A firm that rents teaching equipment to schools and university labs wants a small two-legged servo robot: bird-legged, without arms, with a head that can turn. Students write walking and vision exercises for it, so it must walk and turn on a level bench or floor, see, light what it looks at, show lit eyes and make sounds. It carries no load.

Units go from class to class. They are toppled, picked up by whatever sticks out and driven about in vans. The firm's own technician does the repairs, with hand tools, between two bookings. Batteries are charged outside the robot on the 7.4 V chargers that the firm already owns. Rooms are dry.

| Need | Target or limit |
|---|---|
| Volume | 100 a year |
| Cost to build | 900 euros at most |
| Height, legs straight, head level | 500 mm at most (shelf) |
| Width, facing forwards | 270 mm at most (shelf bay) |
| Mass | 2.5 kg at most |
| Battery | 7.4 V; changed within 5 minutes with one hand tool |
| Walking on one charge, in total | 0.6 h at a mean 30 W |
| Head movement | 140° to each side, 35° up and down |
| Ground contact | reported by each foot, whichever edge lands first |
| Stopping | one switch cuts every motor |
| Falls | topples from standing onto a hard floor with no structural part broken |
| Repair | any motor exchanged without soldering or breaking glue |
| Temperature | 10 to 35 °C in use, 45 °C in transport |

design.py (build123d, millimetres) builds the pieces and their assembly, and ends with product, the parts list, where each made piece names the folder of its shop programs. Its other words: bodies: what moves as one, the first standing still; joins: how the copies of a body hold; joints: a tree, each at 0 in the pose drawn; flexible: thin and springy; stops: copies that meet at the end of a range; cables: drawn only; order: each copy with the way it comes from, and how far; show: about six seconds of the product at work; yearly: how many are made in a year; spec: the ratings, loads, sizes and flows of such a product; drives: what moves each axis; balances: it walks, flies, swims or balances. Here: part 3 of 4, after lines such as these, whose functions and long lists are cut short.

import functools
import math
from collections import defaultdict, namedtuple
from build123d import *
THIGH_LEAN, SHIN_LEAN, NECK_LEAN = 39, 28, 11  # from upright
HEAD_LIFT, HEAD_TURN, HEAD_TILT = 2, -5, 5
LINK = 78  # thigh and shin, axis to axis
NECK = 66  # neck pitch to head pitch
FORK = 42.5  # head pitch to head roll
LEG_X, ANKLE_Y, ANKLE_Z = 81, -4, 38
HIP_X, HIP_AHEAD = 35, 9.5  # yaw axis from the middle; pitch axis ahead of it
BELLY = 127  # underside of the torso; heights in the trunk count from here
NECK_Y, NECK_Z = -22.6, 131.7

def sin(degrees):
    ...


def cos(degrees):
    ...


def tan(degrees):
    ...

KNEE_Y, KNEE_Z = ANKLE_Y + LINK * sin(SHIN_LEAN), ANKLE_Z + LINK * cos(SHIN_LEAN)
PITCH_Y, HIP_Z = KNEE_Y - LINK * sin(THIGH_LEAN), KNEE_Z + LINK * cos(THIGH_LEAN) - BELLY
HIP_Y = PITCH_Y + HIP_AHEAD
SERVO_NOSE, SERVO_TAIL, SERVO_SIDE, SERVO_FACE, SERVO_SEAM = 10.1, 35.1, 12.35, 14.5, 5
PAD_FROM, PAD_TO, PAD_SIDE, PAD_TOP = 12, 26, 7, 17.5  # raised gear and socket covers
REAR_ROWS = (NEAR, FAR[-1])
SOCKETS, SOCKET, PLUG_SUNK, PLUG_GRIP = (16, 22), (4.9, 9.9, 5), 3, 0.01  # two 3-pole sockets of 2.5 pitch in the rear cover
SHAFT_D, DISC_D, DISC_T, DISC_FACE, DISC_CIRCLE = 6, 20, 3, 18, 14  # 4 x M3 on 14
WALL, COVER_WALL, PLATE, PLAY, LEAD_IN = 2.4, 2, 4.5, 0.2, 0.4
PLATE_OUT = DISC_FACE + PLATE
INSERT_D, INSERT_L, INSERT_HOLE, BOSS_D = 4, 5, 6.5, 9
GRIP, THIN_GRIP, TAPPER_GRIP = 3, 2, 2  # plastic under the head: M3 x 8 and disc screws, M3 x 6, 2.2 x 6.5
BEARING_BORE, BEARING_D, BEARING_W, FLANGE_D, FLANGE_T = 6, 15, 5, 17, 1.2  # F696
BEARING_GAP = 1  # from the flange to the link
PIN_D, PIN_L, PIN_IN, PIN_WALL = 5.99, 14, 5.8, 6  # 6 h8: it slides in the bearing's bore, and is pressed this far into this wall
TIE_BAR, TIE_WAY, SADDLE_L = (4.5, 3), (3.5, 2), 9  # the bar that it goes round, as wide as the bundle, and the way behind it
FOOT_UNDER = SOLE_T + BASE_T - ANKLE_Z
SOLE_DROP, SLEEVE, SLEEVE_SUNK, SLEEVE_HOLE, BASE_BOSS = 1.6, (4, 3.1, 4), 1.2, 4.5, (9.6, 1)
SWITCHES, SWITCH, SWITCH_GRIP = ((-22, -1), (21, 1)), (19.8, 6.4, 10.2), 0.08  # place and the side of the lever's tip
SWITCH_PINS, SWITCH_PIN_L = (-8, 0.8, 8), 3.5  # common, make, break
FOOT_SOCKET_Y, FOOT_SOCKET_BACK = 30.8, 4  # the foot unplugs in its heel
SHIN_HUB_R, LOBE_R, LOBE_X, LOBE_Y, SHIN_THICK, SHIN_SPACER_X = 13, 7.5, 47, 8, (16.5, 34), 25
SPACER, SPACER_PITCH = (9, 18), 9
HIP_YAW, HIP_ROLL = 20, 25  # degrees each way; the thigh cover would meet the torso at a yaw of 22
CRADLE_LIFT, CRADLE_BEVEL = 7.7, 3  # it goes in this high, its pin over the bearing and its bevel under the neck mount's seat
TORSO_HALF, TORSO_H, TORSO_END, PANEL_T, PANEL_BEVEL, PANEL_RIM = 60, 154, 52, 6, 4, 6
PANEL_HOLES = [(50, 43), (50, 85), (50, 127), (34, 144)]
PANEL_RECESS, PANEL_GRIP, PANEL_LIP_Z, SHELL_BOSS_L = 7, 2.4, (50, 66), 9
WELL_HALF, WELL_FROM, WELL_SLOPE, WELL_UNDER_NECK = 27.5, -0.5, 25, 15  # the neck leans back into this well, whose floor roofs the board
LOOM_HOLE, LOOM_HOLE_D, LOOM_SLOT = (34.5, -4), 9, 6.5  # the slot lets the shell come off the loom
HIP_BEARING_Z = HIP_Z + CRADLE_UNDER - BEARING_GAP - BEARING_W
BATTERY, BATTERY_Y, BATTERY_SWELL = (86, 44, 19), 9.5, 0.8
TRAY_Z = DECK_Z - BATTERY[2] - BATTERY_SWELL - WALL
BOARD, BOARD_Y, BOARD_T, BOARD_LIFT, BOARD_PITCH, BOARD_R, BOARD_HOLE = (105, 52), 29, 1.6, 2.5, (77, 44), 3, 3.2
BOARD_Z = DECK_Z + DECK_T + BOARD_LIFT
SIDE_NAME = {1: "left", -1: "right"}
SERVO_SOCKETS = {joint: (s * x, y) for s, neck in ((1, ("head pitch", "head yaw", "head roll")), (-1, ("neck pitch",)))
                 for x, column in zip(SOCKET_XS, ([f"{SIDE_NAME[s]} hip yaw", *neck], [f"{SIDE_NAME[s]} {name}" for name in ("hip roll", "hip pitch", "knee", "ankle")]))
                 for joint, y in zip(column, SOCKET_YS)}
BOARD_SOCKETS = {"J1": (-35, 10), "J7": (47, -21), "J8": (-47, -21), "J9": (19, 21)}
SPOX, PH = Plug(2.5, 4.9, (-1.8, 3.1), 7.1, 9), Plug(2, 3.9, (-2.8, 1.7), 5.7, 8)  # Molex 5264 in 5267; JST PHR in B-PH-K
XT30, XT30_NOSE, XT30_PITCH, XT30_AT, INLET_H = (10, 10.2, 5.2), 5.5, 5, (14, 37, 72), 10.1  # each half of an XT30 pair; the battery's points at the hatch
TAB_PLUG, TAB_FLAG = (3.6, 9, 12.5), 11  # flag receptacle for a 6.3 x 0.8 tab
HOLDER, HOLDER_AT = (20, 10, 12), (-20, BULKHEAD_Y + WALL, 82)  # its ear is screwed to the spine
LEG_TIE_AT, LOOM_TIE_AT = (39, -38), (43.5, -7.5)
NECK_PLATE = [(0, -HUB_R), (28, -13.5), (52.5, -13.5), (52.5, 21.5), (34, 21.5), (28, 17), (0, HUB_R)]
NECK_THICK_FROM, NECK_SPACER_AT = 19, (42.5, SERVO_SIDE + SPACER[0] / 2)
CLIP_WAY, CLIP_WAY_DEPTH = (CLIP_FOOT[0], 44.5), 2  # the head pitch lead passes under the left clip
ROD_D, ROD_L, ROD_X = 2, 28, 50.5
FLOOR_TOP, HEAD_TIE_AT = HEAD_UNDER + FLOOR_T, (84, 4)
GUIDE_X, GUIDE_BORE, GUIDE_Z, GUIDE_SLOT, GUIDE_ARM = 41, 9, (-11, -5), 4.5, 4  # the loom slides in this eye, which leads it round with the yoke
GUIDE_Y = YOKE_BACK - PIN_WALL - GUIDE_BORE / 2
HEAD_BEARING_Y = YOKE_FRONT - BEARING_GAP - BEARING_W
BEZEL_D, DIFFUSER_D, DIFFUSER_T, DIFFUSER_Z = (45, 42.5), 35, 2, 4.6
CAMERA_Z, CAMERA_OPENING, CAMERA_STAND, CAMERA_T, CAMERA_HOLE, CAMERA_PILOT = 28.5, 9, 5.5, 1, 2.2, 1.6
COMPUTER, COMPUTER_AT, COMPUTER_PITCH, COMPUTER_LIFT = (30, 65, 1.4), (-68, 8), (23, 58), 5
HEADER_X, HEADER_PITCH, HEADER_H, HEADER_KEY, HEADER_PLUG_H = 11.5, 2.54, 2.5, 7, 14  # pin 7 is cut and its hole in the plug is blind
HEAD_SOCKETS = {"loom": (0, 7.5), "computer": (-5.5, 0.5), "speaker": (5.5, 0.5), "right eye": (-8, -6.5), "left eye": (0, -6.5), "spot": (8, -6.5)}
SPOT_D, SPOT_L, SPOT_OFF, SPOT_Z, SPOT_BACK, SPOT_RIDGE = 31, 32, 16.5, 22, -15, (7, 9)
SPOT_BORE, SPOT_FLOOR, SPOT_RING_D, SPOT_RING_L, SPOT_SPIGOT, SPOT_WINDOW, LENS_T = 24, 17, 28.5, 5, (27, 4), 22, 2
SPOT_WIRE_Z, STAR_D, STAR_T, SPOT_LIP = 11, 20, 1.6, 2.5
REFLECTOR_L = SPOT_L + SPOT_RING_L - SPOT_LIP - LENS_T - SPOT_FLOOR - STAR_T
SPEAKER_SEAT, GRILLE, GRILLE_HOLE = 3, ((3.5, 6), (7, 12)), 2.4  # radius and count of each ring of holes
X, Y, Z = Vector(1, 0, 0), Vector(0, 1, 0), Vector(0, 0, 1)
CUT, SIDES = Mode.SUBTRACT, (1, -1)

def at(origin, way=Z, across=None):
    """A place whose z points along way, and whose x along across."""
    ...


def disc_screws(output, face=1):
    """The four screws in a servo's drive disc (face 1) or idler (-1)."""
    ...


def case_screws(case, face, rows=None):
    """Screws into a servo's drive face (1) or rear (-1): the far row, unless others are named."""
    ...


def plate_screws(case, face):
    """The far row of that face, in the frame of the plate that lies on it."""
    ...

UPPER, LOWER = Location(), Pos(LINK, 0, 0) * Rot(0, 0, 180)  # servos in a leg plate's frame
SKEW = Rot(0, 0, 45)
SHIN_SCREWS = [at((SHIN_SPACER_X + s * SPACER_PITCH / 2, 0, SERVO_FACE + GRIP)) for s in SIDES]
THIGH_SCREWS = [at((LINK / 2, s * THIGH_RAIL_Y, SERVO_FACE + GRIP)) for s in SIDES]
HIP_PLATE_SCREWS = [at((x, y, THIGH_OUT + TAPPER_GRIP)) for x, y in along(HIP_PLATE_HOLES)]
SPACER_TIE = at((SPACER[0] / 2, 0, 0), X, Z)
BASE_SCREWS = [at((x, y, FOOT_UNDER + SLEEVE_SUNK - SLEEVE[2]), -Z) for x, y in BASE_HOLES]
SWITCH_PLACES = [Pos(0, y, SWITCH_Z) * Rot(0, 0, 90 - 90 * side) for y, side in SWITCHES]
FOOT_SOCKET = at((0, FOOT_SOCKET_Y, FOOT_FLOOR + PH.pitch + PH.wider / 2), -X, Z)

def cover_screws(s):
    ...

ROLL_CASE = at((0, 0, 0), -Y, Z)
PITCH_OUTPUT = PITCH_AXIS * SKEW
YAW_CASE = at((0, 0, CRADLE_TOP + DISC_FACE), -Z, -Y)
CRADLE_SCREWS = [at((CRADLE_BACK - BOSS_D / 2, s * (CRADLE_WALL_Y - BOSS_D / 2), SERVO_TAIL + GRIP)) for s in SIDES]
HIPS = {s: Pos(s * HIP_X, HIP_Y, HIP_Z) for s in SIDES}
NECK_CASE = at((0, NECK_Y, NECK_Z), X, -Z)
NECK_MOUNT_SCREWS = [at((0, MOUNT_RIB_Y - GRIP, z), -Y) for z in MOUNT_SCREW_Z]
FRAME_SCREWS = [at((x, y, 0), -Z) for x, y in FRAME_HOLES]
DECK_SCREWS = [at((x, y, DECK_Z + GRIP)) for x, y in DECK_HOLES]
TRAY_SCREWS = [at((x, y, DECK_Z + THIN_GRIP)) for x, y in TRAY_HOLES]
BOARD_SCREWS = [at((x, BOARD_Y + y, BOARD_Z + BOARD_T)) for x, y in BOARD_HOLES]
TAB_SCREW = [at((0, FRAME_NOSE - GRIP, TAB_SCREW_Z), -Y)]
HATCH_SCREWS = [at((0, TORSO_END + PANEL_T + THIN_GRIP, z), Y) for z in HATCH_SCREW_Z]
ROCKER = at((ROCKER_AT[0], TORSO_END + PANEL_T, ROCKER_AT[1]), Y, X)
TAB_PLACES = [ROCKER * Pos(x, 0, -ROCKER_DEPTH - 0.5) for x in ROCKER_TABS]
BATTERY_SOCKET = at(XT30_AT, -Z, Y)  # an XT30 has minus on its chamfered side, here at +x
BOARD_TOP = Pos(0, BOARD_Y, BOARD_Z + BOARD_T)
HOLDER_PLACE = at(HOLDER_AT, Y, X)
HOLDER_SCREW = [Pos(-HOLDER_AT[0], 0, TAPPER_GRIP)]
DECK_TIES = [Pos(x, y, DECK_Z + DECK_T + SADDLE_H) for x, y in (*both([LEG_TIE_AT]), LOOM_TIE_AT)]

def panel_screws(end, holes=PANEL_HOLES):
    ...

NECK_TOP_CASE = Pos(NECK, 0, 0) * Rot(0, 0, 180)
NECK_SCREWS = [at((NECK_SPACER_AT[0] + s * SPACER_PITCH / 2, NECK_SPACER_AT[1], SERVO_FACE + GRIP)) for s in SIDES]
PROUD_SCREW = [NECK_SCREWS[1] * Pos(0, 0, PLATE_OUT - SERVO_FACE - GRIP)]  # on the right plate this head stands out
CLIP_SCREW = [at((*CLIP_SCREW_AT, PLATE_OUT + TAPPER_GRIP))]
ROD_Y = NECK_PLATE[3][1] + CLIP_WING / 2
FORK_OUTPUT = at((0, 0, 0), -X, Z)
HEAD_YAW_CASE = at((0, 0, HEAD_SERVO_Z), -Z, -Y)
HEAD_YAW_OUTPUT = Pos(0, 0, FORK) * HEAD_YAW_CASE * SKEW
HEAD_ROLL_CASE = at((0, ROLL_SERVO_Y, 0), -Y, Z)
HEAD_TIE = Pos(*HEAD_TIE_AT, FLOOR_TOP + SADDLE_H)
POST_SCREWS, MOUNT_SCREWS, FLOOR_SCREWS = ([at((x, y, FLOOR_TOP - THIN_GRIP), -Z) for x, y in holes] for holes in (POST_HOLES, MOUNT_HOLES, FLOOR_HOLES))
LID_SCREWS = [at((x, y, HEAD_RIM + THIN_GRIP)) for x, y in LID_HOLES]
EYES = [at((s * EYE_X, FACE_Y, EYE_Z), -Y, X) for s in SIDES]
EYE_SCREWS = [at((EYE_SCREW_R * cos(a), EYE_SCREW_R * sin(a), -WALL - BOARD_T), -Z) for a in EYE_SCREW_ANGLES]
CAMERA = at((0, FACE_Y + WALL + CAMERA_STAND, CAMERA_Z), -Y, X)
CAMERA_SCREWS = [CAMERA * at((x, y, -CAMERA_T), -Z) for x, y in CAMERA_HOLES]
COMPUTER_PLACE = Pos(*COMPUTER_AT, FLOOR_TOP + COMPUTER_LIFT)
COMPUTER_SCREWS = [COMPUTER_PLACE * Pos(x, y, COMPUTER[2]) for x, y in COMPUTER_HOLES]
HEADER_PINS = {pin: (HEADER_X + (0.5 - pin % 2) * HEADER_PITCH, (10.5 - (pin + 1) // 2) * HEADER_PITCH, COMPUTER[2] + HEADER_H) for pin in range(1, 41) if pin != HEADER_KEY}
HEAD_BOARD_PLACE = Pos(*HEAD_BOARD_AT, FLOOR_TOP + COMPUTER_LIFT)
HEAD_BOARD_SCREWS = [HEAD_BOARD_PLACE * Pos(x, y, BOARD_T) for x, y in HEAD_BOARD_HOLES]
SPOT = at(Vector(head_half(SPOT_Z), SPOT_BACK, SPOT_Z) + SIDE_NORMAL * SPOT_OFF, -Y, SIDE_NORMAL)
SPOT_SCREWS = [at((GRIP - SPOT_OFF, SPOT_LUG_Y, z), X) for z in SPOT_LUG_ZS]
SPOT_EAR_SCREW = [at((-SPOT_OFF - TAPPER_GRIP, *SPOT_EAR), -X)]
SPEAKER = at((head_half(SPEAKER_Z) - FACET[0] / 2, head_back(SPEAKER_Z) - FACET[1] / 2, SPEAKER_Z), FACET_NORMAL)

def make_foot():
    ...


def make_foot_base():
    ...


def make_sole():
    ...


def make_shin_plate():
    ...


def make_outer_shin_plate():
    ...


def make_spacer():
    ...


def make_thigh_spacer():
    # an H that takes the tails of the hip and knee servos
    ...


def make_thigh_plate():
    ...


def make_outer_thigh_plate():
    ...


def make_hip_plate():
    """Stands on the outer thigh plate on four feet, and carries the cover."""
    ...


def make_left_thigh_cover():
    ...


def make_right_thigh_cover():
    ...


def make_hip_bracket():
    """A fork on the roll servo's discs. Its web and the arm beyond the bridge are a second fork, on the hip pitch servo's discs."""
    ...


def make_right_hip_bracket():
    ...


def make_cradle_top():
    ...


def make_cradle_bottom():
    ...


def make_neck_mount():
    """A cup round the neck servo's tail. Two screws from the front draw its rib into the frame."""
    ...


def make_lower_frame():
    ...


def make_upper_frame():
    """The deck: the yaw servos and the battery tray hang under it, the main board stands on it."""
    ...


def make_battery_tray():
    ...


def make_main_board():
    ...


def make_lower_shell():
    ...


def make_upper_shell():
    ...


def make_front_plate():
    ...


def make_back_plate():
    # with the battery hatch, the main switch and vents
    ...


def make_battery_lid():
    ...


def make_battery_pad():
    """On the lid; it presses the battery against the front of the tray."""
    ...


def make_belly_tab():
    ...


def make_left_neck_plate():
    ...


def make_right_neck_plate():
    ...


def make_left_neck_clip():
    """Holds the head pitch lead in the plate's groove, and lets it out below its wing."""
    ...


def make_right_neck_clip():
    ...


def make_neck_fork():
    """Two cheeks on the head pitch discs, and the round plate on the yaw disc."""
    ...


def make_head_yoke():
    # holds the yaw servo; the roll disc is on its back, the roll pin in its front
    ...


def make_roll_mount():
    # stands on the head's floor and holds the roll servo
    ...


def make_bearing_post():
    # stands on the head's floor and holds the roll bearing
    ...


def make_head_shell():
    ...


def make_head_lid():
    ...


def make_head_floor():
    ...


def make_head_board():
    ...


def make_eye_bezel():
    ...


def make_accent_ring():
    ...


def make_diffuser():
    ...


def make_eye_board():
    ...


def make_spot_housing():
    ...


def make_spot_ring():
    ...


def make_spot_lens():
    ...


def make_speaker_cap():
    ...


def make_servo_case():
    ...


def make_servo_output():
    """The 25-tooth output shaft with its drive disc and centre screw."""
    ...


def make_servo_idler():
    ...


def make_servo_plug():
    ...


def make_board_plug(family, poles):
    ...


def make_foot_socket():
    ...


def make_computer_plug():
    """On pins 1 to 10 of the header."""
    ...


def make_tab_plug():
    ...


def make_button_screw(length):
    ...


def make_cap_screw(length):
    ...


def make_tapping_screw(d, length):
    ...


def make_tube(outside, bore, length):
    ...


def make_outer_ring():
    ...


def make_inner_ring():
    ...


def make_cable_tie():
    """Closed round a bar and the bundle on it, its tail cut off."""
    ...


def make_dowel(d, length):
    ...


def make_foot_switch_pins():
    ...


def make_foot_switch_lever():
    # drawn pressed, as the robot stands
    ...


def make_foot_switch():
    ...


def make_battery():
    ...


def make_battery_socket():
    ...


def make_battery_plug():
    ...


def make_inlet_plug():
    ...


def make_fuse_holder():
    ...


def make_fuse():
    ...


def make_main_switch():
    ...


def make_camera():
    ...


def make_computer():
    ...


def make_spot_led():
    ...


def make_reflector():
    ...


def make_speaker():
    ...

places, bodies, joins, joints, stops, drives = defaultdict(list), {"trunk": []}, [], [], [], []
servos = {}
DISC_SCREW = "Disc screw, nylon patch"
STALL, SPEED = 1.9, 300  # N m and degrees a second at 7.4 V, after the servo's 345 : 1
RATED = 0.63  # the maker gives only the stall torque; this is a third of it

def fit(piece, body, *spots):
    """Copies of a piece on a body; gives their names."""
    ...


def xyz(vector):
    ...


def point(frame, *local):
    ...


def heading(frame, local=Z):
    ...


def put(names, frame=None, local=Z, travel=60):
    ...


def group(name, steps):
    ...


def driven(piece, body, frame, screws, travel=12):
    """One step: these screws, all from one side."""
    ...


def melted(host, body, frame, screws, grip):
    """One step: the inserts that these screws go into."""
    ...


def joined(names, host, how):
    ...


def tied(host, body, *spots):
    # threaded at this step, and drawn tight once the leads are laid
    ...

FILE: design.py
def servo(joint, holder, mover, case, output, axis, limits, parent, idler=True, socket=1):
    """One axis: the case on holder, its discs on mover. Gives the copies of the unit, and the step that plugs its lead in."""
    unit = fit("Servo case", holder, case) + fit("Servo output", mover, output) + (fit("Servo idler", mover, output) if idler else [])
    joints.append({"name": joint, "type": "hinge", "on": parent, "moves": mover if parent == holder else holder, "at": xyz(case.position), "axis": xyz(axis), "range": limits})
    drives.append({"joint": joint, "by": unit[:2], "rated": RATED, "peak": STALL, "speed": SPEED, "brake": False})
    plug = case * Pos(SOCKETS[socket], 0, PLUG_SUNK - PAD_TOP)
    servos[joint] = (holder, plug)
    return unit, put(joined(fit("Servo plug", holder, plug), unit, "press"), case, -Z, 8)


def bearing(seat_body, seat, pin_body, pin_seat, spot):
    """An F696 and the pin that slides into it; z runs from the bearing's far face to the link."""
    pin = spot * Pos(0, 0, BEARING_W + BEARING_GAP + PIN_IN - PIN_L)
    rings = joined(fit("Bearing outer ring", seat_body, spot), seat, "press") + fit("Bearing inner ring", pin_body, spot)
    return put(rings, spot, Z, 10), put(joined(fit("Bearing pin", pin_body, pin), pin_seat, "press"), spot, -Z, 10)


TRUNK = Pos(0, 0, BELLY)
THIGHS = {s: Pos(s * LEG_X, PITCH_Y, BELLY + HIP_Z) * Rot(THIGH_LEAN, 0, 0) for s in SIDES}
SHINS = {s: Pos(s * LEG_X, KNEE_Y, KNEE_Z) * Rot(-SHIN_LEAN, 0, 0) for s in SIDES}
FEET = {s: Pos(s * LEG_X, ANKLE_Y, ANKLE_Z) for s in SIDES}
NECK_LINK = TRUNK * Pos(0, NECK_Y, NECK_Z) * Rot(-NECK_LEAN, 0, 0)
FORK_LINK = NECK_LINK * Pos(0, 0, NECK) * Rot(NECK_LEAN - HEAD_LIFT, 0, 0)
YOKE = FORK_LINK * Pos(0, 0, FORK) * Rot(0, 0, HEAD_TURN)
HEAD = YOKE * Rot(0, HEAD_TILT, 0)


def plate_frame(link, side):
    """A leg plate's frame: x down the link, z out to that side."""
    return link * at((0, 0, 0), X * side, -Z)


def build_hip(s, frame):
    """The yaw and roll servos in their cradle, built aside; and the bearing under them."""
    side, hip = SIDE_NAME[s], TRUNK * HIPS[s]
    cradle, body, turned = f"{side} cradle", f"{side} hip", hip * Rot(0, 0, 90 - 90 * s)
    top, bottom = fit("Cradle top", cradle, turned), fit("Cradle bottom", cradle, turned)
    yaw, yaw_plug = servo(f"{side} hip yaw", "trunk", cradle, hip * YAW_CASE, hip * YAW_CASE * SKEW, Z, [-HIP_YAW, HIP_YAW], "trunk", idler=False, socket=0)
    roll, roll_plug = servo(f"{side} hip roll", cradle, body, turned * ROLL_CASE, turned * ROLL_CASE * SKEW, Y, [-HIP_ROLL, HIP_ROLL], cradle)
    press_bearing, press_pin = bearing("trunk", frame, cradle, bottom, TRUNK * Pos(s * HIP_X, HIP_Y, HIP_BEARING_Z))
    return [press_bearing, group(f"{side} cradle", [
        put(top), put(yaw, hip), yaw_plug, driven(DISC_SCREW, cradle, hip, disc_screws(YAW_CASE * SKEW)),
        put(roll, hip, -Z), roll_plug, *[driven("Tapping screw", cradle, turned, case_screws(ROLL_CASE, face)) for face in SIDES],
        group(f"{side} cradle bottom", [put(bottom), melted(bottom, cradle, turned, CRADLE_SCREWS, GRIP), press_pin]),
        put([f"@{side} cradle bottom"], hip, -Z), driven("Long screw", cradle, turned, CRADLE_SCREWS)]), {"put": [f"@{side} cradle"], "path": [[0, 0, CRADLE_LIFT], [s * 50, 0, 0]]}]


def build_foot(s):
    """Gives the foot, built aside, and the step that plugs the leg's lead in."""
    body, sole, frame = f"{SIDE_NAME[s]} foot", f"{SIDE_NAME[s]} sole", FEET[s]
    foot, base = fit("Foot", body, frame), fit("Foot base", sole, frame)
    socket = joined(fit("Foot socket", body, frame * FOOT_SOCKET), foot, "glue")
    steps = [put(foot), melted(foot, body, frame, BASE_SCREWS, SLEEVE[2])]
    for spot in (frame * spot for spot in SWITCH_PLACES):
        steps.append(put(joined(fit("Foot switch", body, spot), foot, "press") + fit("Foot switch pins", body, spot) + fit("Foot switch lever", body, spot), frame, -Z, 20))
    steps += [put(socket, frame, Z, 20), group(sole, [put(base), put(joined(fit("Sole", sole, frame * Pos(0, 0, -ANKLE_Z)), base, "glue"), frame, -Z, 10)]),
              put([f"@{sole}"], frame, -Z, 20), driven("Sole sleeve", body, frame, BASE_SCREWS), screws := driven("Long screw", body, frame, BASE_SCREWS)]
    joints.append({"name": sole, "type": "slide", "on": body, "moves": sole, "at": point(frame, 0, 0, FOOT_UNDER), "axis": xyz(Z), "range": [-SOLE_DROP, 0], "holds_by": "load", "lifted": True})
    stops.extend({"joint": sole, "at": end, "between": [base[0], other]} for end, other in ((0, foot[0]), (-SOLE_DROP, screws["put"][0])))
    return group(body, steps), {"put": joined(fit("Foot plug", body, frame * FOOT_SOCKET), socket, "press"), "path": [[-7, 0, 0], [0, 0, 20]]}

def build_leg(s):
    side, hip = SIDE_NAME[s], TRUNK * HIPS[s]
    hip_body, thigh, shin, foot = (f"{side} {link}" for link in ("hip", "thigh", "shin", "foot"))
    bracket = hip * Rot(0, 90 - 90 * s, 0)
    inner, outer = plate_frame(THIGHS[s], -s), plate_frame(THIGHS[s], s)
    shin_in, shin_out = plate_frame(SHINS[s], -s), plate_frame(SHINS[s], s)
    ankle_output = FEET[s] * at((0, 0, 0), X * -s, Z)
    # the ranges count from the pose: the straight leg has -30 to 70 at the hip, and +-90 at knee and ankle
    pitch, pitch_plug = servo(f"{side} hip pitch", thigh, hip_body, inner, bracket * PITCH_OUTPUT, X, [-30 - THIGH_LEAN, 70 - THIGH_LEAN], hip_body)
    knee, knee_plug = servo(f"{side} knee", thigh, shin, inner * LOWER, shin_in * SKEW, X, [THIGH_LEAN + SHIN_LEAN + a for a in (-90, 90)], thigh, socket=0)
    ankle, ankle_plug = servo(f"{side} ankle", shin, foot, shin_in * LOWER, ankle_output, X, [a - SHIN_LEAN for a in (-90, 90)], shin)

    spacer = fit("Thigh spacer", thigh, inner)
    steps = [put(spacer), *[melted(spacer, thigh, plate, THIGH_SCREWS, GRIP) for plate in (inner, outer)],
             put(fit("Thigh plate", thigh, inner), inner, Z, 10), driven("Long screw", thigh, inner, THIGH_SCREWS),
             put(pitch, outer, Z, 45), put(knee, outer, Z, 45), pitch_plug, knee_plug,
             put(fit("Outer thigh plate", thigh, outer), outer, Z, 10), driven("Long screw", thigh, outer, THIGH_SCREWS),
             *[driven("Tapping screw", thigh, inner, case_screws(UPPER, face) + case_screws(LOWER, face)) for face in SIDES]]

    between = shin_in * Pos(SHIN_SPACER_X, 0, 0) * Rot(0, 0, 90 * s)
    spacer = fit("Spacer", shin, between)
    shin_steps = [put(spacer), *[melted(spacer, shin, plate, SHIN_SCREWS, GRIP) for plate in (shin_in, shin_out)], tied(spacer, shin, between * SPACER_TIE),
                  put(fit("Shin plate", shin, shin_in), shin_in, Z, 10), driven("Long screw", shin, shin_in, SHIN_SCREWS), put(ankle, shin_out, Z, 45), ankle_plug,
                  put(fit("Outer shin plate", shin, shin_out), shin_out, Z, 10), driven("Long screw", shin, shin_out, SHIN_SCREWS),
                  *[driven("Tapping screw", shin, shin_in, case_screws(LOWER, face)) for face in SIDES]]
    foot_group, foot_plug = build_foot(s)
    steps += [group(shin, shin_steps), put([f"@{shin}"], shin_in, X, 40), *[driven(DISC_SCREW, shin, plate, disc_screws(SKEW)) for plate in (shin_in, shin_out)],
              foot_group, put([f"@{foot}"], FEET[s], -Z, 40), *[driven(DISC_SCREW, foot, ankle_output, disc_screws(UPPER, face)) for face in SIDES], foot_plug]

    steps += [put(fit("Hip bracket" if s > 0 else "Right hip bracket", hip_body, hip), hip, Z, 40), *[driven(DISC_SCREW, hip_body, bracket, disc_screws(PITCH_OUTPUT, face)) for face in SIDES],
              put(fit("Hip plate", thigh, outer), outer, Z, 10), driven("Tapping screw", thigh, outer, HIP_PLATE_SCREWS)]
    upright = THIGHS[s] * Rot(-THIGH_LEAN, 0, 0)
    return [group(f"{side} leg", steps), put([f"@{side} leg"], outer, Z, 60), *[driven(DISC_SCREW, hip_body, hip, disc_screws(ROLL_CASE * SKEW, face), 8) for face in SIDES],
            put(fit(f"{side.capitalize()} thigh cover", thigh, upright), outer, Z, 50), driven("Tapping screw", thigh, upright, cover_screws(s), 20)]


def plugged(piece, body, board, *sockets):
    # these and the eye plugs latch in sockets that come on the boards
    return fit(piece, body, *[board * Pos(*socket) for socket in sockets])


def build_trunk():
    frame, deck, tray = (fit(piece, "trunk", TRUNK) for piece in ("Lower frame", "Upper frame", "Battery tray"))
    neck, neck_plug = servo("neck pitch", "trunk", "neck", TRUNK * NECK_CASE, NECK_LINK * at((0, 0, 0), X, Z) * SKEW, X, [NECK_LEAN - 65, NECK_LEAN + 20], "trunk", socket=0)
    mount, on_board = fit("Neck mount", "trunk", TRUNK), lambda piece, *sockets: plugged(piece, "trunk", TRUNK * BOARD_TOP, *sockets)
    inlet = fit("Inlet plug", "trunk", TRUNK * BOARD_TOP * at((*BOARD_SOCKETS["J1"], INLET_H), -Y, Z))
    socket, holder = joined(fit("Battery socket", "trunk", TRUNK * BATTERY_SOCKET), frame, "glue"), fit("Fuse holder", "trunk", TRUNK * HOLDER_PLACE)
    return [put(frame), melted(frame, "trunk", TRUNK, FRAME_SCREWS, WALL), melted(frame, "trunk", TRUNK, DECK_SCREWS, GRIP), melted(frame, "trunk", TRUNK, TAB_SCREW, GRIP),
            put(socket, TRUNK, Z, 25), put(holder, TRUNK, Y, 15), driven("Tapping screw", "trunk", TRUNK * HOLDER_PLACE, HOLDER_SCREW),
            *build_hip(1, frame), *build_hip(-1, frame),
            group("deck", [put(deck), melted(deck, "trunk", TRUNK, BOARD_SCREWS, BOARD_T),
                           group("tray", [put(tray), melted(tray, "trunk", TRUNK, TRAY_SCREWS, THIN_GRIP)]), put(["@tray"], TRUNK, -Z, 10), driven("Short screw", "trunk", TRUNK, TRAY_SCREWS)]),
            put(["@deck"], TRUNK), driven("Long screw", "trunk", TRUNK, DECK_SCREWS),
            driven("Tapping screw", "trunk", TRUNK, [screw for s in SIDES for screw in case_screws(HIPS[s] * YAW_CASE, -1, REAR_ROWS)]),
            put(fit("Main board", "trunk", TRUNK * Pos(0, BOARD_Y, BOARD_Z)), TRUNK, Z, 30), driven("Short screw", "trunk", TRUNK, BOARD_SCREWS),
            group("neck mount", [put(mount), melted(mount, "trunk", TRUNK, NECK_MOUNT_SCREWS, GRIP), put(neck, TRUNK), neck_plug,
                                 *[driven("Tapping screw", "trunk", TRUNK, case_screws(NECK_CASE, face)) for face in SIDES]]),
            put(["@neck mount"], TRUNK), driven("Long screw", "trunk", TRUNK, NECK_MOUNT_SCREWS),
            put(on_board("Lead plug", *SERVO_SOCKETS.values()) + on_board("Foot plug", BOARD_SOCKETS["J7"], BOARD_SOCKETS["J8"]) + on_board("Loom plug", BOARD_SOCKETS["J9"]) + inlet, TRUNK, Z, 15),
            tied(deck, "trunk", *[TRUNK * spot for spot in DECK_TIES])], socket, holder


def build_neck():
    left = NECK_LINK * at((0, 0, 0), X, Z)
    other = lambda screws: [at((screw.position.X, screw.position.Y, -screw.position.Z), -Z) for screw in screws]
    pitch, plug = servo("head pitch", "neck", "fork", NECK_LINK * at((0, 0, NECK), -X, -Z), FORK_LINK * FORK_OUTPUT * SKEW, X, [-45, 45], "neck")
    spacer = fit("Spacer", "neck", left * Pos(*NECK_SPACER_AT, 0) * Rot(0, 0, -90))
    clips = fit("Left neck clip", "neck", left) + fit("Right neck clip", "neck", left)
    rod = fit("Clip rod", "neck", left * Pos(ROD_X, ROD_Y, -ROD_L / 2))
    return [group("neck", [
        put(spacer), *[melted(spacer, "neck", left, screws, GRIP) for screws in (NECK_SCREWS, other(NECK_SCREWS))],
        put(fit("Right neck plate", "neck", left), left, -Z, 10), driven("Long screw", "neck", left, other(NECK_SCREWS[:1])), driven("Neck screw", "neck", left, other(PROUD_SCREW)),
        put(pitch, left, Z, 45), plug,
        put(fit("Left neck plate", "neck", left), left, Z, 10), driven("Long screw", "neck", left, NECK_SCREWS),
        *[driven("Tapping screw", "neck", left, screws) for screws in (plate_screws(NECK_TOP_CASE, -1), other(plate_screws(NECK_TOP_CASE, 1)))],
        put(clips[:1], left, Z, 20), driven("Tapping screw", "neck", left, CLIP_SCREW), put(rod, left, -Z, 40), put(clips[1:], left, -Z, 20), driven("Tapping screw", "neck", left, other(CLIP_SCREW))]),
        put(["@neck"], left, X, 40), *[driven(DISC_SCREW, "neck", left, disc_screws(SKEW, face)) for face in SIDES]]


def build_shell(piece, holes, way, travel):
    shell = fit(piece, "trunk", TRUNK)
    return [group(piece.lower(), [put(shell), *[melted(shell, "trunk", TRUNK, panel_screws(end, holes), PANEL_GRIP) for end in SIDES]]), put([f"@{piece.lower()}"], TRUNK, way, travel)]


def build_face():
    """The head shell with its eyes, camera, spotlight and speaker."""
    shell = fit("Head shell", "head", HEAD)
    spot = HEAD * SPOT
    steps = [put(shell), melted(shell, "head", HEAD, FLOOR_SCREWS, THIN_GRIP), melted(shell, "head", HEAD, LID_SCREWS, THIN_GRIP), melted(shell, "head", spot, SPOT_SCREWS, GRIP)]
    for eye in (HEAD * eye for eye in EYES):
        bezel = fit("Eye bezel", "head", eye)
        steps += [put(fit("Accent ring", "head", eye), eye, Z, 10), put(bezel, eye, Z, 15), put(fit("Eye board", "head", eye * Pos(0, 0, -WALL - BOARD_T)), eye, -Z, 15),
                  driven("Tapping screw", "head", eye, EYE_SCREWS), put(fit("Eye plug", "head", eye * at((0, 0, -WALL - BOARD_T), -Z, X)), eye, -Z, 10),
                  put(joined(fit("Diffuser", "head", eye * Pos(0, 0, DIFFUSER_Z)), bezel, "glue"), eye, Z, 10)]
    housing, cap = fit("Spot housing", "head", spot), joined(fit("Speaker cap", "head", HEAD * SPEAKER), shell, "glue")
    lens_z = SPOT_FLOOR + STAR_T + REFLECTOR_L
    return group("face", [
        *steps, put(fit("Camera", "head", HEAD * CAMERA), HEAD, Y, 15), driven("Camera screw", "head", HEAD, CAMERA_SCREWS),
        put(housing, spot, X, 20), driven("Cap screw", "head", spot, SPOT_SCREWS), driven("Tapping screw", "head", spot, SPOT_EAR_SCREW),
        put(joined(fit("Spot LED", "head", spot * Pos(0, 0, SPOT_FLOOR)), housing, "glue"), spot, Z, 25), put(fit("Spot reflector", "head", spot * Pos(0, 0, SPOT_FLOOR + STAR_T)), spot, Z, 25),
        put(fit("Spot lens", "head", spot * Pos(0, 0, lens_z)), spot, Z, 10), put(joined(fit("Spot ring", "head", spot * Pos(0, 0, SPOT_L)), housing, "glue"), spot, Z, 15),
        group("speaker", [put(cap), put(joined(fit("Speaker", "head", HEAD * SPEAKER * Pos(0, 0, SPEAKER_SEAT)), cap, "glue"), HEAD * SPEAKER, -Z, 10)]), put(["@speaker"], HEAD * SPEAKER, Z, 10)])


def build_head():
    # each joint alone keeps the head off the torso; where the ranges add up, the controller must
    yaw, yaw_plug = servo("head yaw", "yoke", "fork", YOKE * HEAD_YAW_CASE, FORK_LINK * HEAD_YAW_OUTPUT, heading(YOKE), [-160 - HEAD_TURN, 160 - HEAD_TURN], "fork", idler=False)
    roll, roll_plug = servo("head roll", "head", "yoke", HEAD * HEAD_ROLL_CASE, YOKE * HEAD_ROLL_CASE * SKEW, heading(YOKE, Y), [-30 - HEAD_TILT, 30 - HEAD_TILT], "yoke", idler=False)
    yoke = fit("Head yoke", "yoke", YOKE)
    mount, post, floor = (fit(piece, "head", HEAD) for piece in ("Roll mount", "Bearing post", "Head floor"))
    on_board = lambda piece, *names: plugged(piece, "head", HEAD * HEAD_BOARD_PLACE * Pos(0, 0, BOARD_T), *[HEAD_SOCKETS[name] for name in names])
    computer = fit("Computer", "head", HEAD * COMPUTER_PLACE)
    press_bearing, press_pin = bearing("head", post, "yoke", yoke, YOKE * at((0, HEAD_BEARING_Y, 0), Y))
    return [group("fork", [put(fit("Neck fork", "fork", FORK_LINK)), put(yaw, FORK_LINK, Z, 20), yaw_plug, driven(DISC_SCREW, "fork", FORK_LINK, disc_screws(HEAD_YAW_OUTPUT))]),
            put(["@fork"], FORK_LINK, Z, 40), *[driven(DISC_SCREW, "fork", FORK_LINK, disc_screws(FORK_OUTPUT * SKEW, face)) for face in SIDES],
            group("head floor", [
                put(yoke), put(roll, HEAD, Y, 20), driven(DISC_SCREW, "yoke", YOKE, disc_screws(HEAD_ROLL_CASE * SKEW)), press_pin,
                group("roll mount", [put(mount), melted(mount, "head", HEAD, MOUNT_SCREWS, THIN_GRIP)]), put(["@roll mount"], HEAD, Y, 30),
                driven("Tapping screw", "head", HEAD, case_screws(HEAD_ROLL_CASE, -1, REAR_ROWS)), roll_plug,
                group("bearing post", [put(post), melted(post, "head", HEAD, POST_SCREWS, THIN_GRIP), press_bearing]), put(["@bearing post"], HEAD, -Y, 15),
                put(floor, HEAD, -Z, 15), driven("Short screw", "head", HEAD, POST_SCREWS + MOUNT_SCREWS),
                put(computer, HEAD, Z, 20), driven("Tapping screw", "head", HEAD, COMPUTER_SCREWS),
                put(fit("Head board", "head", HEAD * HEAD_BOARD_PLACE), HEAD, Z, 20), driven("Tapping screw", "head", HEAD, HEAD_BOARD_SCREWS),
                put(joined(fit("Computer plug", "head", HEAD * COMPUTER_PLACE), computer, "press") + on_board("Link plug", "computer"), HEAD, Z, 15)]),
            put(["@head floor"], YOKE), driven("Tapping screw", "yoke", YOKE, case_screws(HEAD_YAW_CASE, -1, REAR_ROWS)), tied(floor, "head", HEAD * HEAD_TIE),
            build_face(), put(["@face"], HEAD, Z, 80), driven("Short screw", "head", HEAD, FLOOR_SCREWS),
            put(on_board("Loom plug", "loom") + on_board("Eye plug", "left eye", "right eye", "spot", "speaker"), HEAD, Z, 10),
            put(fit("Head lid", "head", HEAD), HEAD, Z, 15), driven("Short screw", "head", HEAD, LID_SCREWS)]


def close_torso(socket, holder):
    back, lid = fit("Back plate", "trunk", TRUNK), fit("Battery lid", "trunk", TRUNK)
    switch = joined(fit("Main switch", "trunk", TRUNK * ROCKER), back, "snap")
    tabs = joined(fit("Tab plug", "trunk", *[TRUNK * spot for spot in TAB_PLACES]), switch, "press")
    pad = fit("Battery pad", "trunk", TRUNK * at((0, TORSO_END + PANEL_T, TRAY_Z + WALL + BATTERY[2] / 2), -Y, X))
    return [put(fit("Belly tab", "trunk", TRUNK), TRUNK, -Y, 20), driven("Long screw", "trunk", TRUNK, TAB_SCREW),
            put(fit("Front plate", "trunk", TRUNK), TRUNK, -Y, 20), driven("Cap screw", "trunk", TRUNK, panel_screws(-1)),
            group("back", [put(back), melted(back, "trunk", TRUNK, HATCH_SCREWS, THIN_GRIP), put(switch, TRUNK, Y, 35), put(tabs, TRUNK, -Y, 15)]),
            put(["@back"], TRUNK, Y, 35), driven("Cap screw", "trunk", TRUNK, panel_screws(1)),
            put(fit("Battery", "trunk", TRUNK * Pos(0, BATTERY_Y, TRAY_Z + WALL)), TRUNK, Y, 60),
            put(joined(fit("Battery plug", "trunk", TRUNK * BATTERY_SOCKET), socket, "press"), TRUNK, Y, 30),
            put(joined(fit("Fuse", "trunk", TRUNK * HOLDER_PLACE * Pos(0, 0, HOLDER[2])), holder, "press"), TRUNK, Y, 25),
            group("lid", [put(lid), put(joined(pad, lid, "glue"), TRUNK, -Y, 10)]), put(["@lid"], TRUNK, Y, 15), driven("Short screw", "trunk", TRUNK, HATCH_SCREWS)]


order, battery_socket, fuse_holder = build_trunk()
order += [*build_shell("Lower shell", PANEL_HOLES[:2], -Z, 110), driven("Long screw", "trunk", TRUNK, FRAME_SCREWS), *build_leg(1), *build_leg(-1), *build_neck(),
          *build_head(), *build_shell("Upper shell", PANEL_HOLES[2:], Vector(0, cos(WELL_SLOPE), sin(WELL_SLOPE)), 130), *close_torso(battery_socket, fuse_holder)]

# ================================================================ electrics
# Rails: battery 7.4 V 3 Ah 30 A > XT30 pair > 15 A blade fuse > main switch (16 A; it is the stop, and cuts all drives) > J1 > VBAT, in 1.5 mm2 thin-wall leads.
#   VBAT carries about 4 A walking, with peaks of 13 A, and 12 A with every servo at its lasting torque.
#   With all fourteen stalled, pack and leads limit it to about 28 A, within the XT30's peak of 30 A, until the blade fuse opens or, after 2 s, the servos' own limits release them.
#   VBAT > F1 3 A > TPS5430 > 5 V 3 A for computer, lamps and speaker; 5 V > 3.3 V 0.6 A for the controller and its inertial sensor.
# Servos: each holds its own motor driver and encoder, and takes 2.5 A at stall; none has a brake. They share one half-duplex bus, but none feeds another:
#   each has its own 22 AWG lead, 3 A plugs, socket and self-resetting 3 A fuse. In the order hip yaw, hip roll, hip pitch, knee, ankle,
#   the left leg is on J11 and J15 to J18, the right on J19 and J21 to J24; head pitch, yaw and roll are on J12 to J14, neck pitch on J20.
# Foot switches: J7 left, J8 right, toe and heel each on a controller input; each foot unplugs in its heel.
# J9, the head loom: 5 V and serial line for the computer, eye boards (Q1), spotlight (Q2), speaker (Q3). The head board fans it out.
#   The camera hangs on the computer.
RED, DARK, WHITE, WRAP = "#a8281e plastic", "black plastic", "white plastic", "#1c1c1e rubber"
LEAD_D, SIGNAL_D, POWER_D, LOOM_D = 1.3, 0.9, 2.2, 5.5  # a servo lead is flat, three cores of 22 AWG wide
cables = []


def on(body, frame, *corners):
    return [(body, (frame * Pos(*corner)).position) for corner in corners]


def in_trunk(*corners):
    return on("trunk", TRUNK, *corners)


def in_head(*corners):
    return on("head", HEAD, *corners)


def servo_socket(joint, out=5.5):
    """From its plug straight out, this far beyond the case."""
    return on(*servos[joint], (0, 0, 0), (0, 0, -PLUG_SUNK - out))


def through_tie(body, frame, before, after):
    """Along the bar that a tie holds the leads on."""
    return on(body, frame, *[(0, y, TIE_BAR[0] / 2) for y in (before, after)])


def plug_way(body, board, socket, plug, up, aside=0):
    """From a pin of a board through its plug, and this far above it."""
    return on(body, board * Pos(*socket), *[(aside, 0, z) for z in (0, plug.height, plug.height + up)])


def board_socket(name, up, aside=0):
    socket, plug = (SERVO_SOCKETS[name], SPOX) if name in SERVO_SOCKETS else (BOARD_SOCKETS[name], PH)
    return plug_way("trunk", TRUNK * BOARD_TOP, socket, plug, up, aside)


def head_socket(name, up, aside=0):
    return plug_way("head", HEAD * HEAD_BOARD_PLACE * Pos(0, 0, BOARD_T), HEAD_SOCKETS[name], PH, up, aside)


def lay(d, finish, *runs):
    """A cable from corner to corner, each corner rounded as widely as its legs allow."""
    corners = [corner for run in runs for corner in run]
    ways = [(b[1] - a[1]) for a, b in zip(corners, corners[1:])]
    need = [0] + [tan(max(a.get_angle(b), 0.01) / 2) for a, b in zip(ways, ways[1:])] + [0]
    through = [[corners[0][0], xyz(corners[0][1]), xyz(ways[0].normalized())]]
    for k in range(1, len(ways)):
        (body, corner), before, after = corners[k], ways[k - 1], ways[k]
        radius = min(before.length / (need[k - 1] + need[k]), after.length / (need[k] + need[k + 1]), 8 * d)
        for way, sign in ((before, -1), (after, 1)):
            spot = corner + way.normalized() * sign * radius * need[k]
            if (spot - Vector(through[-1][1])).length > 1 and (spot - corners[-1][1]).length > 1:
                through.append([body, xyz(spot), xyz(way.normalized())])
    through.append([corners[-1][0], xyz(corners[-1][1]), xyz(ways[-1].normalized())])
    cables.append({"d": d, "finish": finish, "through": through})


def wire_leg(s, feet):
    side = SIDE_NAME[s]
    trunk = lambda *corners: in_trunk(*[(s * x, y, z) for x, y, z in corners])
    link = lambda name, frames, *corners: on(f"{side} {name}", frames[s], *[(s * x, y, z) for x, y, z in corners])
    shin, thigh, foot = functools.partial(link, "shin", SHINS), functools.partial(link, "thigh", THIGHS), functools.partial(on, f"{side} foot", FEET[s])
    start, end = lambda joint, up=6: board_socket(f"{side} {joint}", up), lambda joint, out: servo_socket(f"{side} {joint}", out)[::-1]
    tie = through_tie("trunk", TRUNK * DECK_TIES[(1 - s) // 2], 8, -13)
    lay(LEAD_D, RED, start("hip yaw", 4.5), trunk((33, -8, 133)), end("hip yaw", 13))
    if s > 0:  # the left roll servo has its sockets behind, the right one in front
        lay(LEAD_D, RED, start("hip roll", 4.5), trunk((55.3, 20, 134.5), (55.3, 20, 84)), on(f"{side} cradle", TRUNK, (44, 24, 76)), end("hip roll", 11))
    else:
        lay(LEAD_D, RED, start("hip roll"), trunk((41, -16, 137)), tie, trunk((34, -47, 100), (30, -46, 80)), on(f"{side} cradle", TRUNK, (-HIP_X, -38, 74)), end("hip roll", 11))
    # the leg's leads run in one wrap between the ties on deck and shin; its bend behind the front plate pays out about 50 mm for hip and knee
    wrap = trunk((41, -48, 108), (42, -48, 73), (6.5, -48, 73), (6.5, -48, 38.5), (41, -48, 38.5), (49, -24, 19)) + on(f"{side} hip", TRUNK, (s * 56, -18, -5)) + shin((-12, -18, -16))
    lay(LOOM_D, WRAP, wrap)
    gap, bar = -37.3, -(SPACER[0] + TIE_BAR[0]) / 2  # down the shin to the gap over the ankle servo, and forward to the bundle on the spacer
    hang = trunk((41, -16, 137)) + tie + wrap + shin((0, bar, -17), (0, bar, gap - 1))
    flat, sunk = PAD_TOP + 1.1, SERVO_FACE + 1.7
    lay(LEAD_D, RED, start("ankle"), hang, shin((2, 0, gap - 1), (sunk, 0, gap - 1), (sunk, 0, -46.2), (flat, 0, -50.4)), end("ankle", flat - PAD_TOP))
    round_knee = shin((9, -22, gap - 1), (25.5, -25, -28)) + thigh((24.5, -14, -76))
    lay(LEAD_D, RED, start("knee"), hang, round_knee, thigh((23.5, -10, -63)), end("knee", 6))
    lay(LEAD_D, RED, start("hip pitch"), hang, round_knee, thigh((21.2, -8, -60), (21.2, 0, -40)), end("hip pitch", 3.7))
    # three cores to the foot's plug: the common one and one for each switch; their loop on its floor is the ankle's slack
    plug = lambda k, *heights: on(f"{side} foot", FEET[s] * FOOT_SOCKET, *[((k - 1) * PH.pitch, 0, z) for z in heights])
    for k, finish in enumerate((RED, DARK, DARK)):
        slack = foot((15, 12, -19), (15, k - 4, -28), (-15, k - 4, -28))
        lay(SIGNAL_D, finish, board_socket(feet, 5, (k - 1) * PH.pitch), hang, shin((9 - k, 17, gap), (13 - k, 17, -66)), slack, plug(k, 15, PH.height))
    toe, heel = [[on(f"{side} foot", FEET[s] * spot, *[(x, 0, SWITCH[2] + SWITCH_PIN_L + up) for up in (3.5, 0)]) for x in SWITCH_PINS[:2]] for spot in SWITCH_PLACES]
    under_ankle = foot((16.5, 22, -16), (16.5, 8, -24), (16.5, -8, -24), (15, -16, -15))
    for k, (finish, pins) in enumerate(((RED, heel[0]), (DARK, under_ankle + toe[1]), (DARK, heel[1]))):
        lay(SIGNAL_D, finish, plug(k, -FOOT_SOCKET_BACK, -11), foot((11 + k, FOOT_SOCKET_Y, -15)), pins)
    lay(SIGNAL_D, RED, heel[0][::-1], foot((-16.5, 14, -16), (-16.5, 6, -24), (-16.5, -8, -24), (-13, -15, -15)), toe[0])


def wire_power():
    (x, y, z), (fuse_x, fuse_y, fuse_z) = XT30_AT, HOLDER_AT
    back, lead_y, half = BATTERY_Y + BATTERY[1], fuse_y + 7, XT30_PITCH / 2
    flag = lambda k, up: on("trunk", TRUNK * TAB_PLACES[k], *[(0, -TAB_FLAG - dz, TAB_PLUG[0] / 2 - TAB_PLUG[2]) for dz in (0, up)])
    turn = lambda s: in_trunk((x + s * half, y - XT30[0], z), (x + s * half, 19.5, z), (x + s * half, 19.5, z + 14), (x + s * half, lead_y + 2 * s + 2, z + 14))
    inlet = lambda s: on("trunk", TRUNK * BOARD_TOP * Pos(*BOARD_SOCKETS["J1"]), *[(s * half, dy, INLET_H + XT30[0] + up) for dy, up in ((-14, 7), (0, 7), (0, 0))])
    for finish, s in ((RED, -1), (DARK, 1)):
        lay(POWER_D, finish, in_trunk((35 + 2 * s, back, 103), (35 + 2 * s, back + 2.8, 98), (x + s * half + 4, back + 1.5, 86), (x + s * half, back + 1.5, z), (x + s * half, y + XT30[0], z)))
    lay(POWER_D, RED, turn(-1), in_trunk((-4, lead_y, fuse_z), (fuse_x + HOLDER[0] / 2, lead_y, fuse_z)))
    lay(POWER_D, RED, in_trunk((fuse_x - HOLDER[0] / 2, lead_y, fuse_z), (-40, lead_y, fuse_z), (-40, lead_y, 67), (-24, lead_y, 66)), flag(0, 4)[::-1])
    lay(POWER_D, RED, flag(1, 4), in_trunk((-14, 40, 68), (-55.2, 36, 72), (-55.2, 36, 100), (-55.2, 28, 118), (-55.2, 24, 132), (-40, 24, 141)), inlet(1))
    lay(POWER_D, DARK, turn(1), in_trunk((-2, 47, 76), (-34, 47, 73), (-55.2, 39, 73), (-55.2, 39, 100), (-55.2, 31, 118), (-55.2, 27, 132), (-43, 25, 141)), inlet(-1))


def wire_head():
    neck = functools.partial(on, "neck", NECK_LINK)
    lay(LEAD_D, RED, board_socket("neck pitch", 4.5), in_trunk((-32, -4, 132), (-29, -13, 119), (-28, NECK_Y, 118.2), (-19.5, NECK_Y, 118.2)), servo_socket("neck pitch", -0.7)[::-1])
    # this lead crosses behind the neck's axis, loops between its plates and is held under the left clip
    groove, wing = PLATE_OUT - CLIP_WAY_DEPTH / 2, -NECK_PLATE[3][1] - CLIP_WAY_DEPTH / 2
    lay(LEAD_D, RED, board_socket("head pitch", 4.5), in_trunk((33, 4, 134), (32, -5, 120), (8, -6, 120)),
        neck((6, 15, 18), (2, -8, 19), (8, wing, 26), (11, wing, 41.5), (groove, wing, 42.5), (groove, -6, 42.5)), servo_socket("head pitch", groove - PAD_TOP)[::-1])
    # the head's leads run in one wrap between the ties on deck and head floor; it slides in the yoke's guide, and its loop in the head pays out about 100 mm for yaw and neck pitch
    guide = on("yoke", YOKE, *[(GUIDE_X, GUIDE_Y, z) for z in (-36, 14)])
    wrap = in_trunk((*LOOM_HOLE, 142), (*LOOM_HOLE, 163)) + neck((28, -9, 46)) + guide + in_head((42, 56, 16), (HEAD_TIE_AT[0] - 2, 56, 4)) + through_tie("head", HEAD * HEAD_TIE, 26, 10)
    lay(LOOM_D, WRAP, wrap)
    slack = through_tie("trunk", TRUNK * DECK_TIES[2], 8, -10) + in_trunk((42, -30, 128), (32, -28, 128), (*LOOM_HOLE, 128))
    climb = in_trunk((LOOM_TIE_AT[0], 8, 137)) + slack + wrap[1:-1] + through_tie("head", HEAD * HEAD_TIE, 10, -11)[1:]
    lay(LEAD_D, RED, board_socket("head yaw", 6), climb, in_head((76, -12, 26), (32, -18, 30)), servo_socket("head yaw", 10)[::-1])
    lay(LEAD_D, RED, board_socket("head roll", 6), climb, in_head((76, -12, 30), (28, 20, 36), (24, 62, 30)), servo_socket("head roll", 10)[::-1])
    for pin, finish in enumerate((RED, DARK, WHITE, WHITE, DARK, DARK, DARK, RED)):
        aside = (pin - 3.5) * PH.pitch
        lay(SIGNAL_D, finish, board_socket("J9", 6, aside), in_trunk((40, 40, 138)), climb, in_head((80, -12, 4)), head_socket("loom", 8, aside)[::-1])
    for finish, s in ((RED, -1), (DARK, 1)):
        for eye, name, way in zip(EYES, ("left eye", "right eye"), ([], [(56, -34 + s, 32), (-30, -32 + s, 32)])):
            lay(SIGNAL_D, finish, head_socket(name, 14, s), in_head(*way), on("head", HEAD * eye, (s, 0, -22), (s, 0, -WALL - BOARD_T)))  # pin 1 to pin 1, 5 V on red
        lay(SIGNAL_D, finish, head_socket("spot", 14, s), on("head", HEAD * SPOT, (-30, s, SPOT_WIRE_Z), (8 - SPOT_OFF, s, SPOT_WIRE_Z), (8 - SPOT_OFF, s, SPOT_FLOOR)))
        lay(SIGNAL_D, finish, head_socket("speaker", 27, s), in_head((66 + s, 44, 26)), on("head", HEAD * SPEAKER, (2 * s, 0, -10), (2 * s, 0, SPEAKER_SEAT - 4)))
    for k, (finish, pin) in enumerate(((RED, 4), (DARK, 6), (WHITE, 10), (WHITE, 8))):  # to the header's 5 V, ground, receive and send
        x, y, z = HEADER_PINS[pin]
        lay(SIGNAL_D, finish, head_socket("computer", 38, (k - 1.5) * PH.pitch), in_head((-40, y + 4, 35)), on("head", HEAD * COMPUTER_PLACE, (x, y, 30), (x, y, z + HEADER_PLUG_H)))
    lay(0.4, WHITE, on("head", HEAD * CAMERA, (0, -12, -CAMERA_T - 2), (0, -12, -CAMERA_T - 5)), in_head((-14, -44, 28), (-50, -42, 10)), on("head", HEAD * COMPUTER_PLACE, (0, -44, 2), (0, -COMPUTER[1] / 2, 2)))


wire_leg(1, "J7")
wire_leg(-1, "J8")
wire_power()
wire_head()


def copies(piece, shape):
    return [place * shape for place in places[piece]]


if __name__ == "__main__":
    assembly = Compound(children=[
        *copies("Lower frame", make_lower_frame()),  # Lower frame
        *copies("Neck mount", make_neck_mount()),  # Neck mount
        *copies("Upper frame", make_upper_frame()),  # Upper frame
        *copies("Battery tray", make_battery_tray()),  # Battery tray
        *copies("Main board", make_main_board()),  # Main board
        *copies("Lower shell", make_lower_shell()),  # Lower shell
        *copies("Upper shell", make_upper_shell()),  # Upper shell
        *copies("Front plate", make_front_plate()),  # Front plate
        *copies("Back plate", make_back_plate()),  # Back plate
        *copies("Battery lid", make_battery_lid()),  # Battery lid
        *copies("Battery pad", make_battery_pad()),  # Battery pad
        *copies("Belly tab", make_belly_tab()),  # Belly tab
        *copies("Cradle top", make_cradle_top()),  # Cradle top
        *copies("Cradle bottom", make_cradle_bottom()),  # Cradle bottom
        *copies("Hip bracket", make_hip_bracket()),  # Hip bracket
        *copies("Right hip bracket", make_right_hip_bracket()),  # Right hip bracket
        *copies("Thigh plate", make_thigh_plate()),  # Thigh plate
        *copies("Outer thigh plate", make_outer_thigh_plate()),  # Outer thigh plate
        *copies("Thigh spacer", make_thigh_spacer()),  # Thigh spacer
        *copies("Hip plate", make_hip_plate()),  # Hip plate
        *copies("Left thigh cover", make_left_thigh_cover()),  # Left thigh cover
        *copies("Right thigh cover", make_right_thigh_cover()),  # Right thigh cover
        *copies("Shin plate", make_shin_plate()),  # Shin plate
        *copies("Outer shin plate", make_outer_shin_plate()),  # Outer shin plate
        *copies("Spacer", make_spacer()),  # Spacer
        *copies("Foot", make_foot()),  # Foot

        *copies("Foot base", make_foot_base()),  # Foot base
        *copies("Sole", make_sole()),  # Sole
        *copies("Left neck plate", make_left_neck_plate()),  # Left neck plate
        *copies("Right neck plate", make_right_neck_plate()),  # Right neck plate
        *copies("Left neck clip", make_left_neck_clip()),  # Left neck clip
        *copies("Right neck clip", make_right_neck_clip()),  # Right neck clip
        *copies("Neck fork", make_neck_fork()),  # Neck fork
        *copies("Head yoke", make_head_yoke()),  # Head yoke
        *copies("Roll mount", make_roll_mount()),  # Roll mount
        *copies("Bearing post", make_bearing_post()),  # Bearing post
        *copies("Head floor", make_head_floor()),  # Head floor
        *copies("Head board", make_head_board()),  # Head board
        *copies("Head shell", make_head_shell()),  # Head shell
        *copies("Head lid", make_head_lid()),  # Head lid
        *copies("Eye bezel", make_eye_bezel()),  # Eye bezel
        *copies("Accent ring", make_accent_ring()),  # Accent ring
        *copies("Diffuser", make_diffuser()),  # Diffuser
        *copies("Eye board", make_eye_board()),  # Eye board
        *copies("Spot housing", make_spot_housing()),  # Spot housing
        *copies("Spot ring", make_spot_ring()),  # Spot ring
        *copies("Spot lens", make_spot_lens()),  # Spot lens
        *copies("Speaker cap", make_speaker_cap()),  # Speaker cap
        *copies("Servo case", make_servo_case()),  # Servo case
        *copies("Servo output", make_servo_output()),  # Servo output
        *copies("Servo idler", make_servo_idler()),  # Servo idler
        *copies("Servo plug", make_servo_plug()),  # Servo plug
        *copies("Lead plug", make_board_plug(SPOX, 3)),  # Lead plug
        *copies("Foot plug", make_board_plug(PH, 3)),  # Foot plug
        *copies("Loom plug", make_board_plug(PH, 8)),  # Loom plug
        *copies("Eye plug", make_board_plug(PH, 2)),  # Eye plug
        *copies("Link plug", make_board_plug(PH, 4)),  # Link plug
        *copies("Computer plug", make_computer_plug()),  # Computer plug
        *copies("Foot socket", make_foot_socket()),  # Foot socket
        *copies("Inlet plug", make_inlet_plug()),  # Inlet plug
        *copies("Tab plug", make_tab_plug()),  # Tab plug
        *copies("Bearing outer ring", make_outer_ring()),  # Bearing outer ring
        *copies("Bearing inner ring", make_inner_ring()),  # Bearing inner ring
        *copies("Bearing pin", make_dowel(PIN_D, PIN_L)),  # Bearing pin
        *copies("Clip rod", make_dowel(ROD_D, ROD_L)),  # Clip rod
        *copies("Foot switch", make_foot_switch()),  # Foot switch
        *copies("Foot switch pins", make_foot_switch_pins()),  # Foot switch pins
        *copies("Foot switch lever", make_foot_switch_lever()),  # Foot switch lever
        *copies("Sole sleeve", make_tube(*SLEEVE[:2], -SLEEVE[2])),  # Sole sleeve
        *copies("Battery", make_battery()),  # Battery
        *copies("Battery socket", make_battery_socket()),  # Battery socket
        *copies("Battery plug", make_battery_plug()),  # Battery plug
        *copies("Fuse holder", make_fuse_holder()),  # Fuse holder
        *copies("Fuse", make_fuse()),  # Fuse
        *copies("Main switch", make_main_switch()),  # Main switch
        *copies("Camera", make_camera()),  # Camera
        *copies("Computer", make_computer()),  # Computer
        *copies("Spot LED", make_spot_led()),  # Spot LED
        *copies("Spot reflector", make_reflector()),  # Spot reflector
        *copies("Speaker", make_speaker()),  # Speaker
        *copies("Insert", make_tube(INSERT_D, 3, -INSERT_L)),  # Insert
        *copies("Short screw", make_button_screw(6)),  # Short screw
        *copies("Disc screw, nylon patch", make_button_screw(6)),  # Disc screw, nylon patch
        *copies("Long screw", make_button_screw(8)),  # Long screw
        *copies("Cap screw", make_cap_screw(8)),  # Cap screw
        *copies("Neck screw", make_cap_screw(12)),  # Neck screw
        *copies("Tapping screw", make_tapping_screw(2.2, 6.5)),  # Tapping screw
        *copies("Camera screw", make_tapping_screw(2, 6)),  # Camera screw
        *copies("Cable tie", make_cable_tie()),  # Cable tie
    ])

PALE, BLACK, LIME = "#ddd7ce plastic", "#26272a plastic", "#a9b414 plastic"
PRINTED = {
    PALE: ["Lower shell", "Upper shell", "Front plate", "Back plate", "Battery lid", "Hip plate", "Left thigh cover", "Right thigh cover", "Neck fork", "Head shell", "Head lid", "Head floor"],
    BLACK: ["Lower frame", "Neck mount", "Upper frame", "Battery tray", "Cradle top", "Cradle bottom", "Hip bracket", "Right hip bracket", "Thigh plate", "Outer thigh plate", "Thigh spacer",
            "Shin plate", "Outer shin plate", "Spacer", "Foot", "Foot base", "Left neck plate", "Right neck plate", "Head yoke", "Roll mount", "Bearing post", "Eye bezel", "Spot housing", "Spot ring", "Speaker cap"],
    LIME: ["Belly tab", "Left neck clip", "Right neck clip", "Accent ring"],
}
SERVO = "serial bus servo STS3215, 7.4 V, 1.9 N m, 345:1 steel gears, 12-bit magnetic encoder"
BEARING = "flanged ball bearing F696ZZ, 6 x 15 x 5, flange 17 x 1.2"
FOOT_SWITCH = "subminiature microswitch with lever, 20 x 10, PCB, 0.5 N, 30 V 0.1 A"


def made(name, material, finish):
    return {"folder": name.lower().replace(" ", "_"), "material": material, "finish": finish}


def disc_threads(z):
    return [{"male": False, "d": 3, "pitch": 0.5, "from": xyz((DISC_CIRCLE / 2 * cos(a), DISC_CIRCLE / 2 * sin(a), z)), "to": xyz((DISC_CIRCLE / 2 * cos(a), DISC_CIRCLE / 2 * sin(a), z - math.copysign(DISC_T, z)))}
            for a in range(0, 360, 90)]


def leg(side, ahead=0, lift=0, roll=0, yaw=0):
    """The five angles that move a level foot so far ahead and up."""
    back, down = ANKLE_Y - PITCH_Y - ahead, BELLY + HIP_Z - ANKLE_Z - lift
    lean, bend = math.degrees(math.atan2(back, down)), math.degrees(math.acos(math.hypot(back, down) / (2 * LINK)))
    hip, ankle = lean + bend - THIGH_LEAN, bend - lean - SHIN_LEAN
    return {f"{side} {joint}": round(angle, 1) for joint, angle in (("hip yaw", yaw), ("hip roll", roll), ("hip pitch", hip), ("knee", -hip - ankle), ("ankle", ankle))}


def gaze(neck=0, pitch=0, yaw=0, roll=0):
    return {"neck pitch": neck, "head pitch": pitch, "head yaw": yaw, "head roll": roll}


# One leg through a cycle of two steps: foot ahead, foot lifted, hip rolled, share of the turn. The other leg is half a cycle behind.
GAIT = [(-23, -8, 2, -1), (7, 4, -8, -0.5), (-3, 9, 2, 0.5), (11, 3, -9, 1), (0, -9, 3, 0.3), (2, 7, -4, -0.3)]
FEET_AHEAD, BEAT = 12, 0.09


def stand(crouch=0, ahead=FEET_AHEAD, toes_out=0):
    return {**leg("left", ahead, crouch, yaw=toes_out), **leg("right", ahead, crouch, yaw=-toes_out)}


def stride(s, size=1, pace=1, turn=0):
    """One step with this foot. The feet are too far apart to stand on one, so the robot rocks quickly from one to the other."""
    moves = [{}, {}, {}]
    for side, phases in ((s, GAIT[1:4]), (-s, GAIT[4:] + GAIT[:1])):
        for move, (ahead, lift, roll, yaw) in zip(moves, phases):
            move |= leg(SIDE_NAME[side], FEET_AHEAD + pace * ahead, size * lift, round(side * size * roll), turn * yaw)
    return [{"move": move, "seconds": BEAT, "steady": True} for move in moves]


product = {
    "name": "Small biped robot",
    "yearly": 100,
    "pieces": {
        **{name: made(name, "PLA", finish) for finish, names in PRINTED.items() for name in names},
        "Sole": made("Sole", "rubber NBR", "black rubber"),
        "Battery pad": made("Battery pad", "foam", "dark grey foam"),
        "Diffuser": made("Diffuser", "acrylic", "#fff6dc plastic"),
        "Spot lens": made("Spot lens", "acrylic", "clear"),
        "Main board": made("Main board", "FR4", "black"),
        "Eye board": made("Eye board", "FR4", "white"),
        "Head board": made("Head board", "FR4", "black"),
        "Servo case": {"bought": SERVO, "material": "pa6, glass-filled", "finish": BLACK, "grams": 52},
        "Servo output": {"bought": SERVO, "material": "aluminium", "finish": "aluminium", "grams": 3, "threads": disc_threads(DISC_FACE)},
        "Servo idler": {"bought": SERVO, "material": "aluminium", "finish": "aluminium", "grams": 2, "threads": disc_threads(-DISC_FACE)},
        "Servo plug": {"bought": "keyed plug, 3 poles at 2.5 pitch (Molex 5264)", "material": "pa66", "finish": "black plastic", "grams": 0.3},
        "Lead plug": {"bought": "keyed plug Molex 5264, 3 poles at 2.5 pitch, 3 A", "material": "pa66", "finish": "white plastic", "grams": 0.3},
        "Foot plug": {"bought": "keyed plug JST PHR-3, 2 A", "material": "pa66", "finish": "white plastic", "grams": 0.2},
        "Loom plug": {"bought": "keyed plug JST PHR-8, 2 A", "material": "pa66", "finish": "white plastic", "grams": 0.5},
        "Eye plug": {"bought": "keyed plug JST PHR-2, 2 A", "material": "pa66", "finish": "white plastic", "grams": 0.15},
        "Link plug": {"bought": "keyed plug JST PHR-4, 2 A", "material": "pa66", "finish": "white plastic", "grams": 0.25},
        "Computer plug": {"bought": "keyed plug, 2 x 5 poles at 2.54 pitch, 3 A", "material": "pa66", "finish": "black plastic", "grams": 0.9},
        "Foot socket": {"bought": "in-line socket for a PHR-3 plug, 2 A", "material": "pa66", "finish": "white plastic", "grams": 0.4},
        "Inlet plug": {"bought": "XT30U-F plug, 15 A, 30 A peak", "material": "pa66", "finish": "yellow plastic", "grams": 1},
        "Tab plug": {"bought": "insulated flag plug for a 6.3 x 0.8 tab, 1.5 mm2, 16 A", "material": "pa66", "finish": "blue plastic", "grams": 1},
        "Bearing outer ring": {"bought": BEARING, "material": "bearing steel", "finish": "steel", "grams": 3.2},
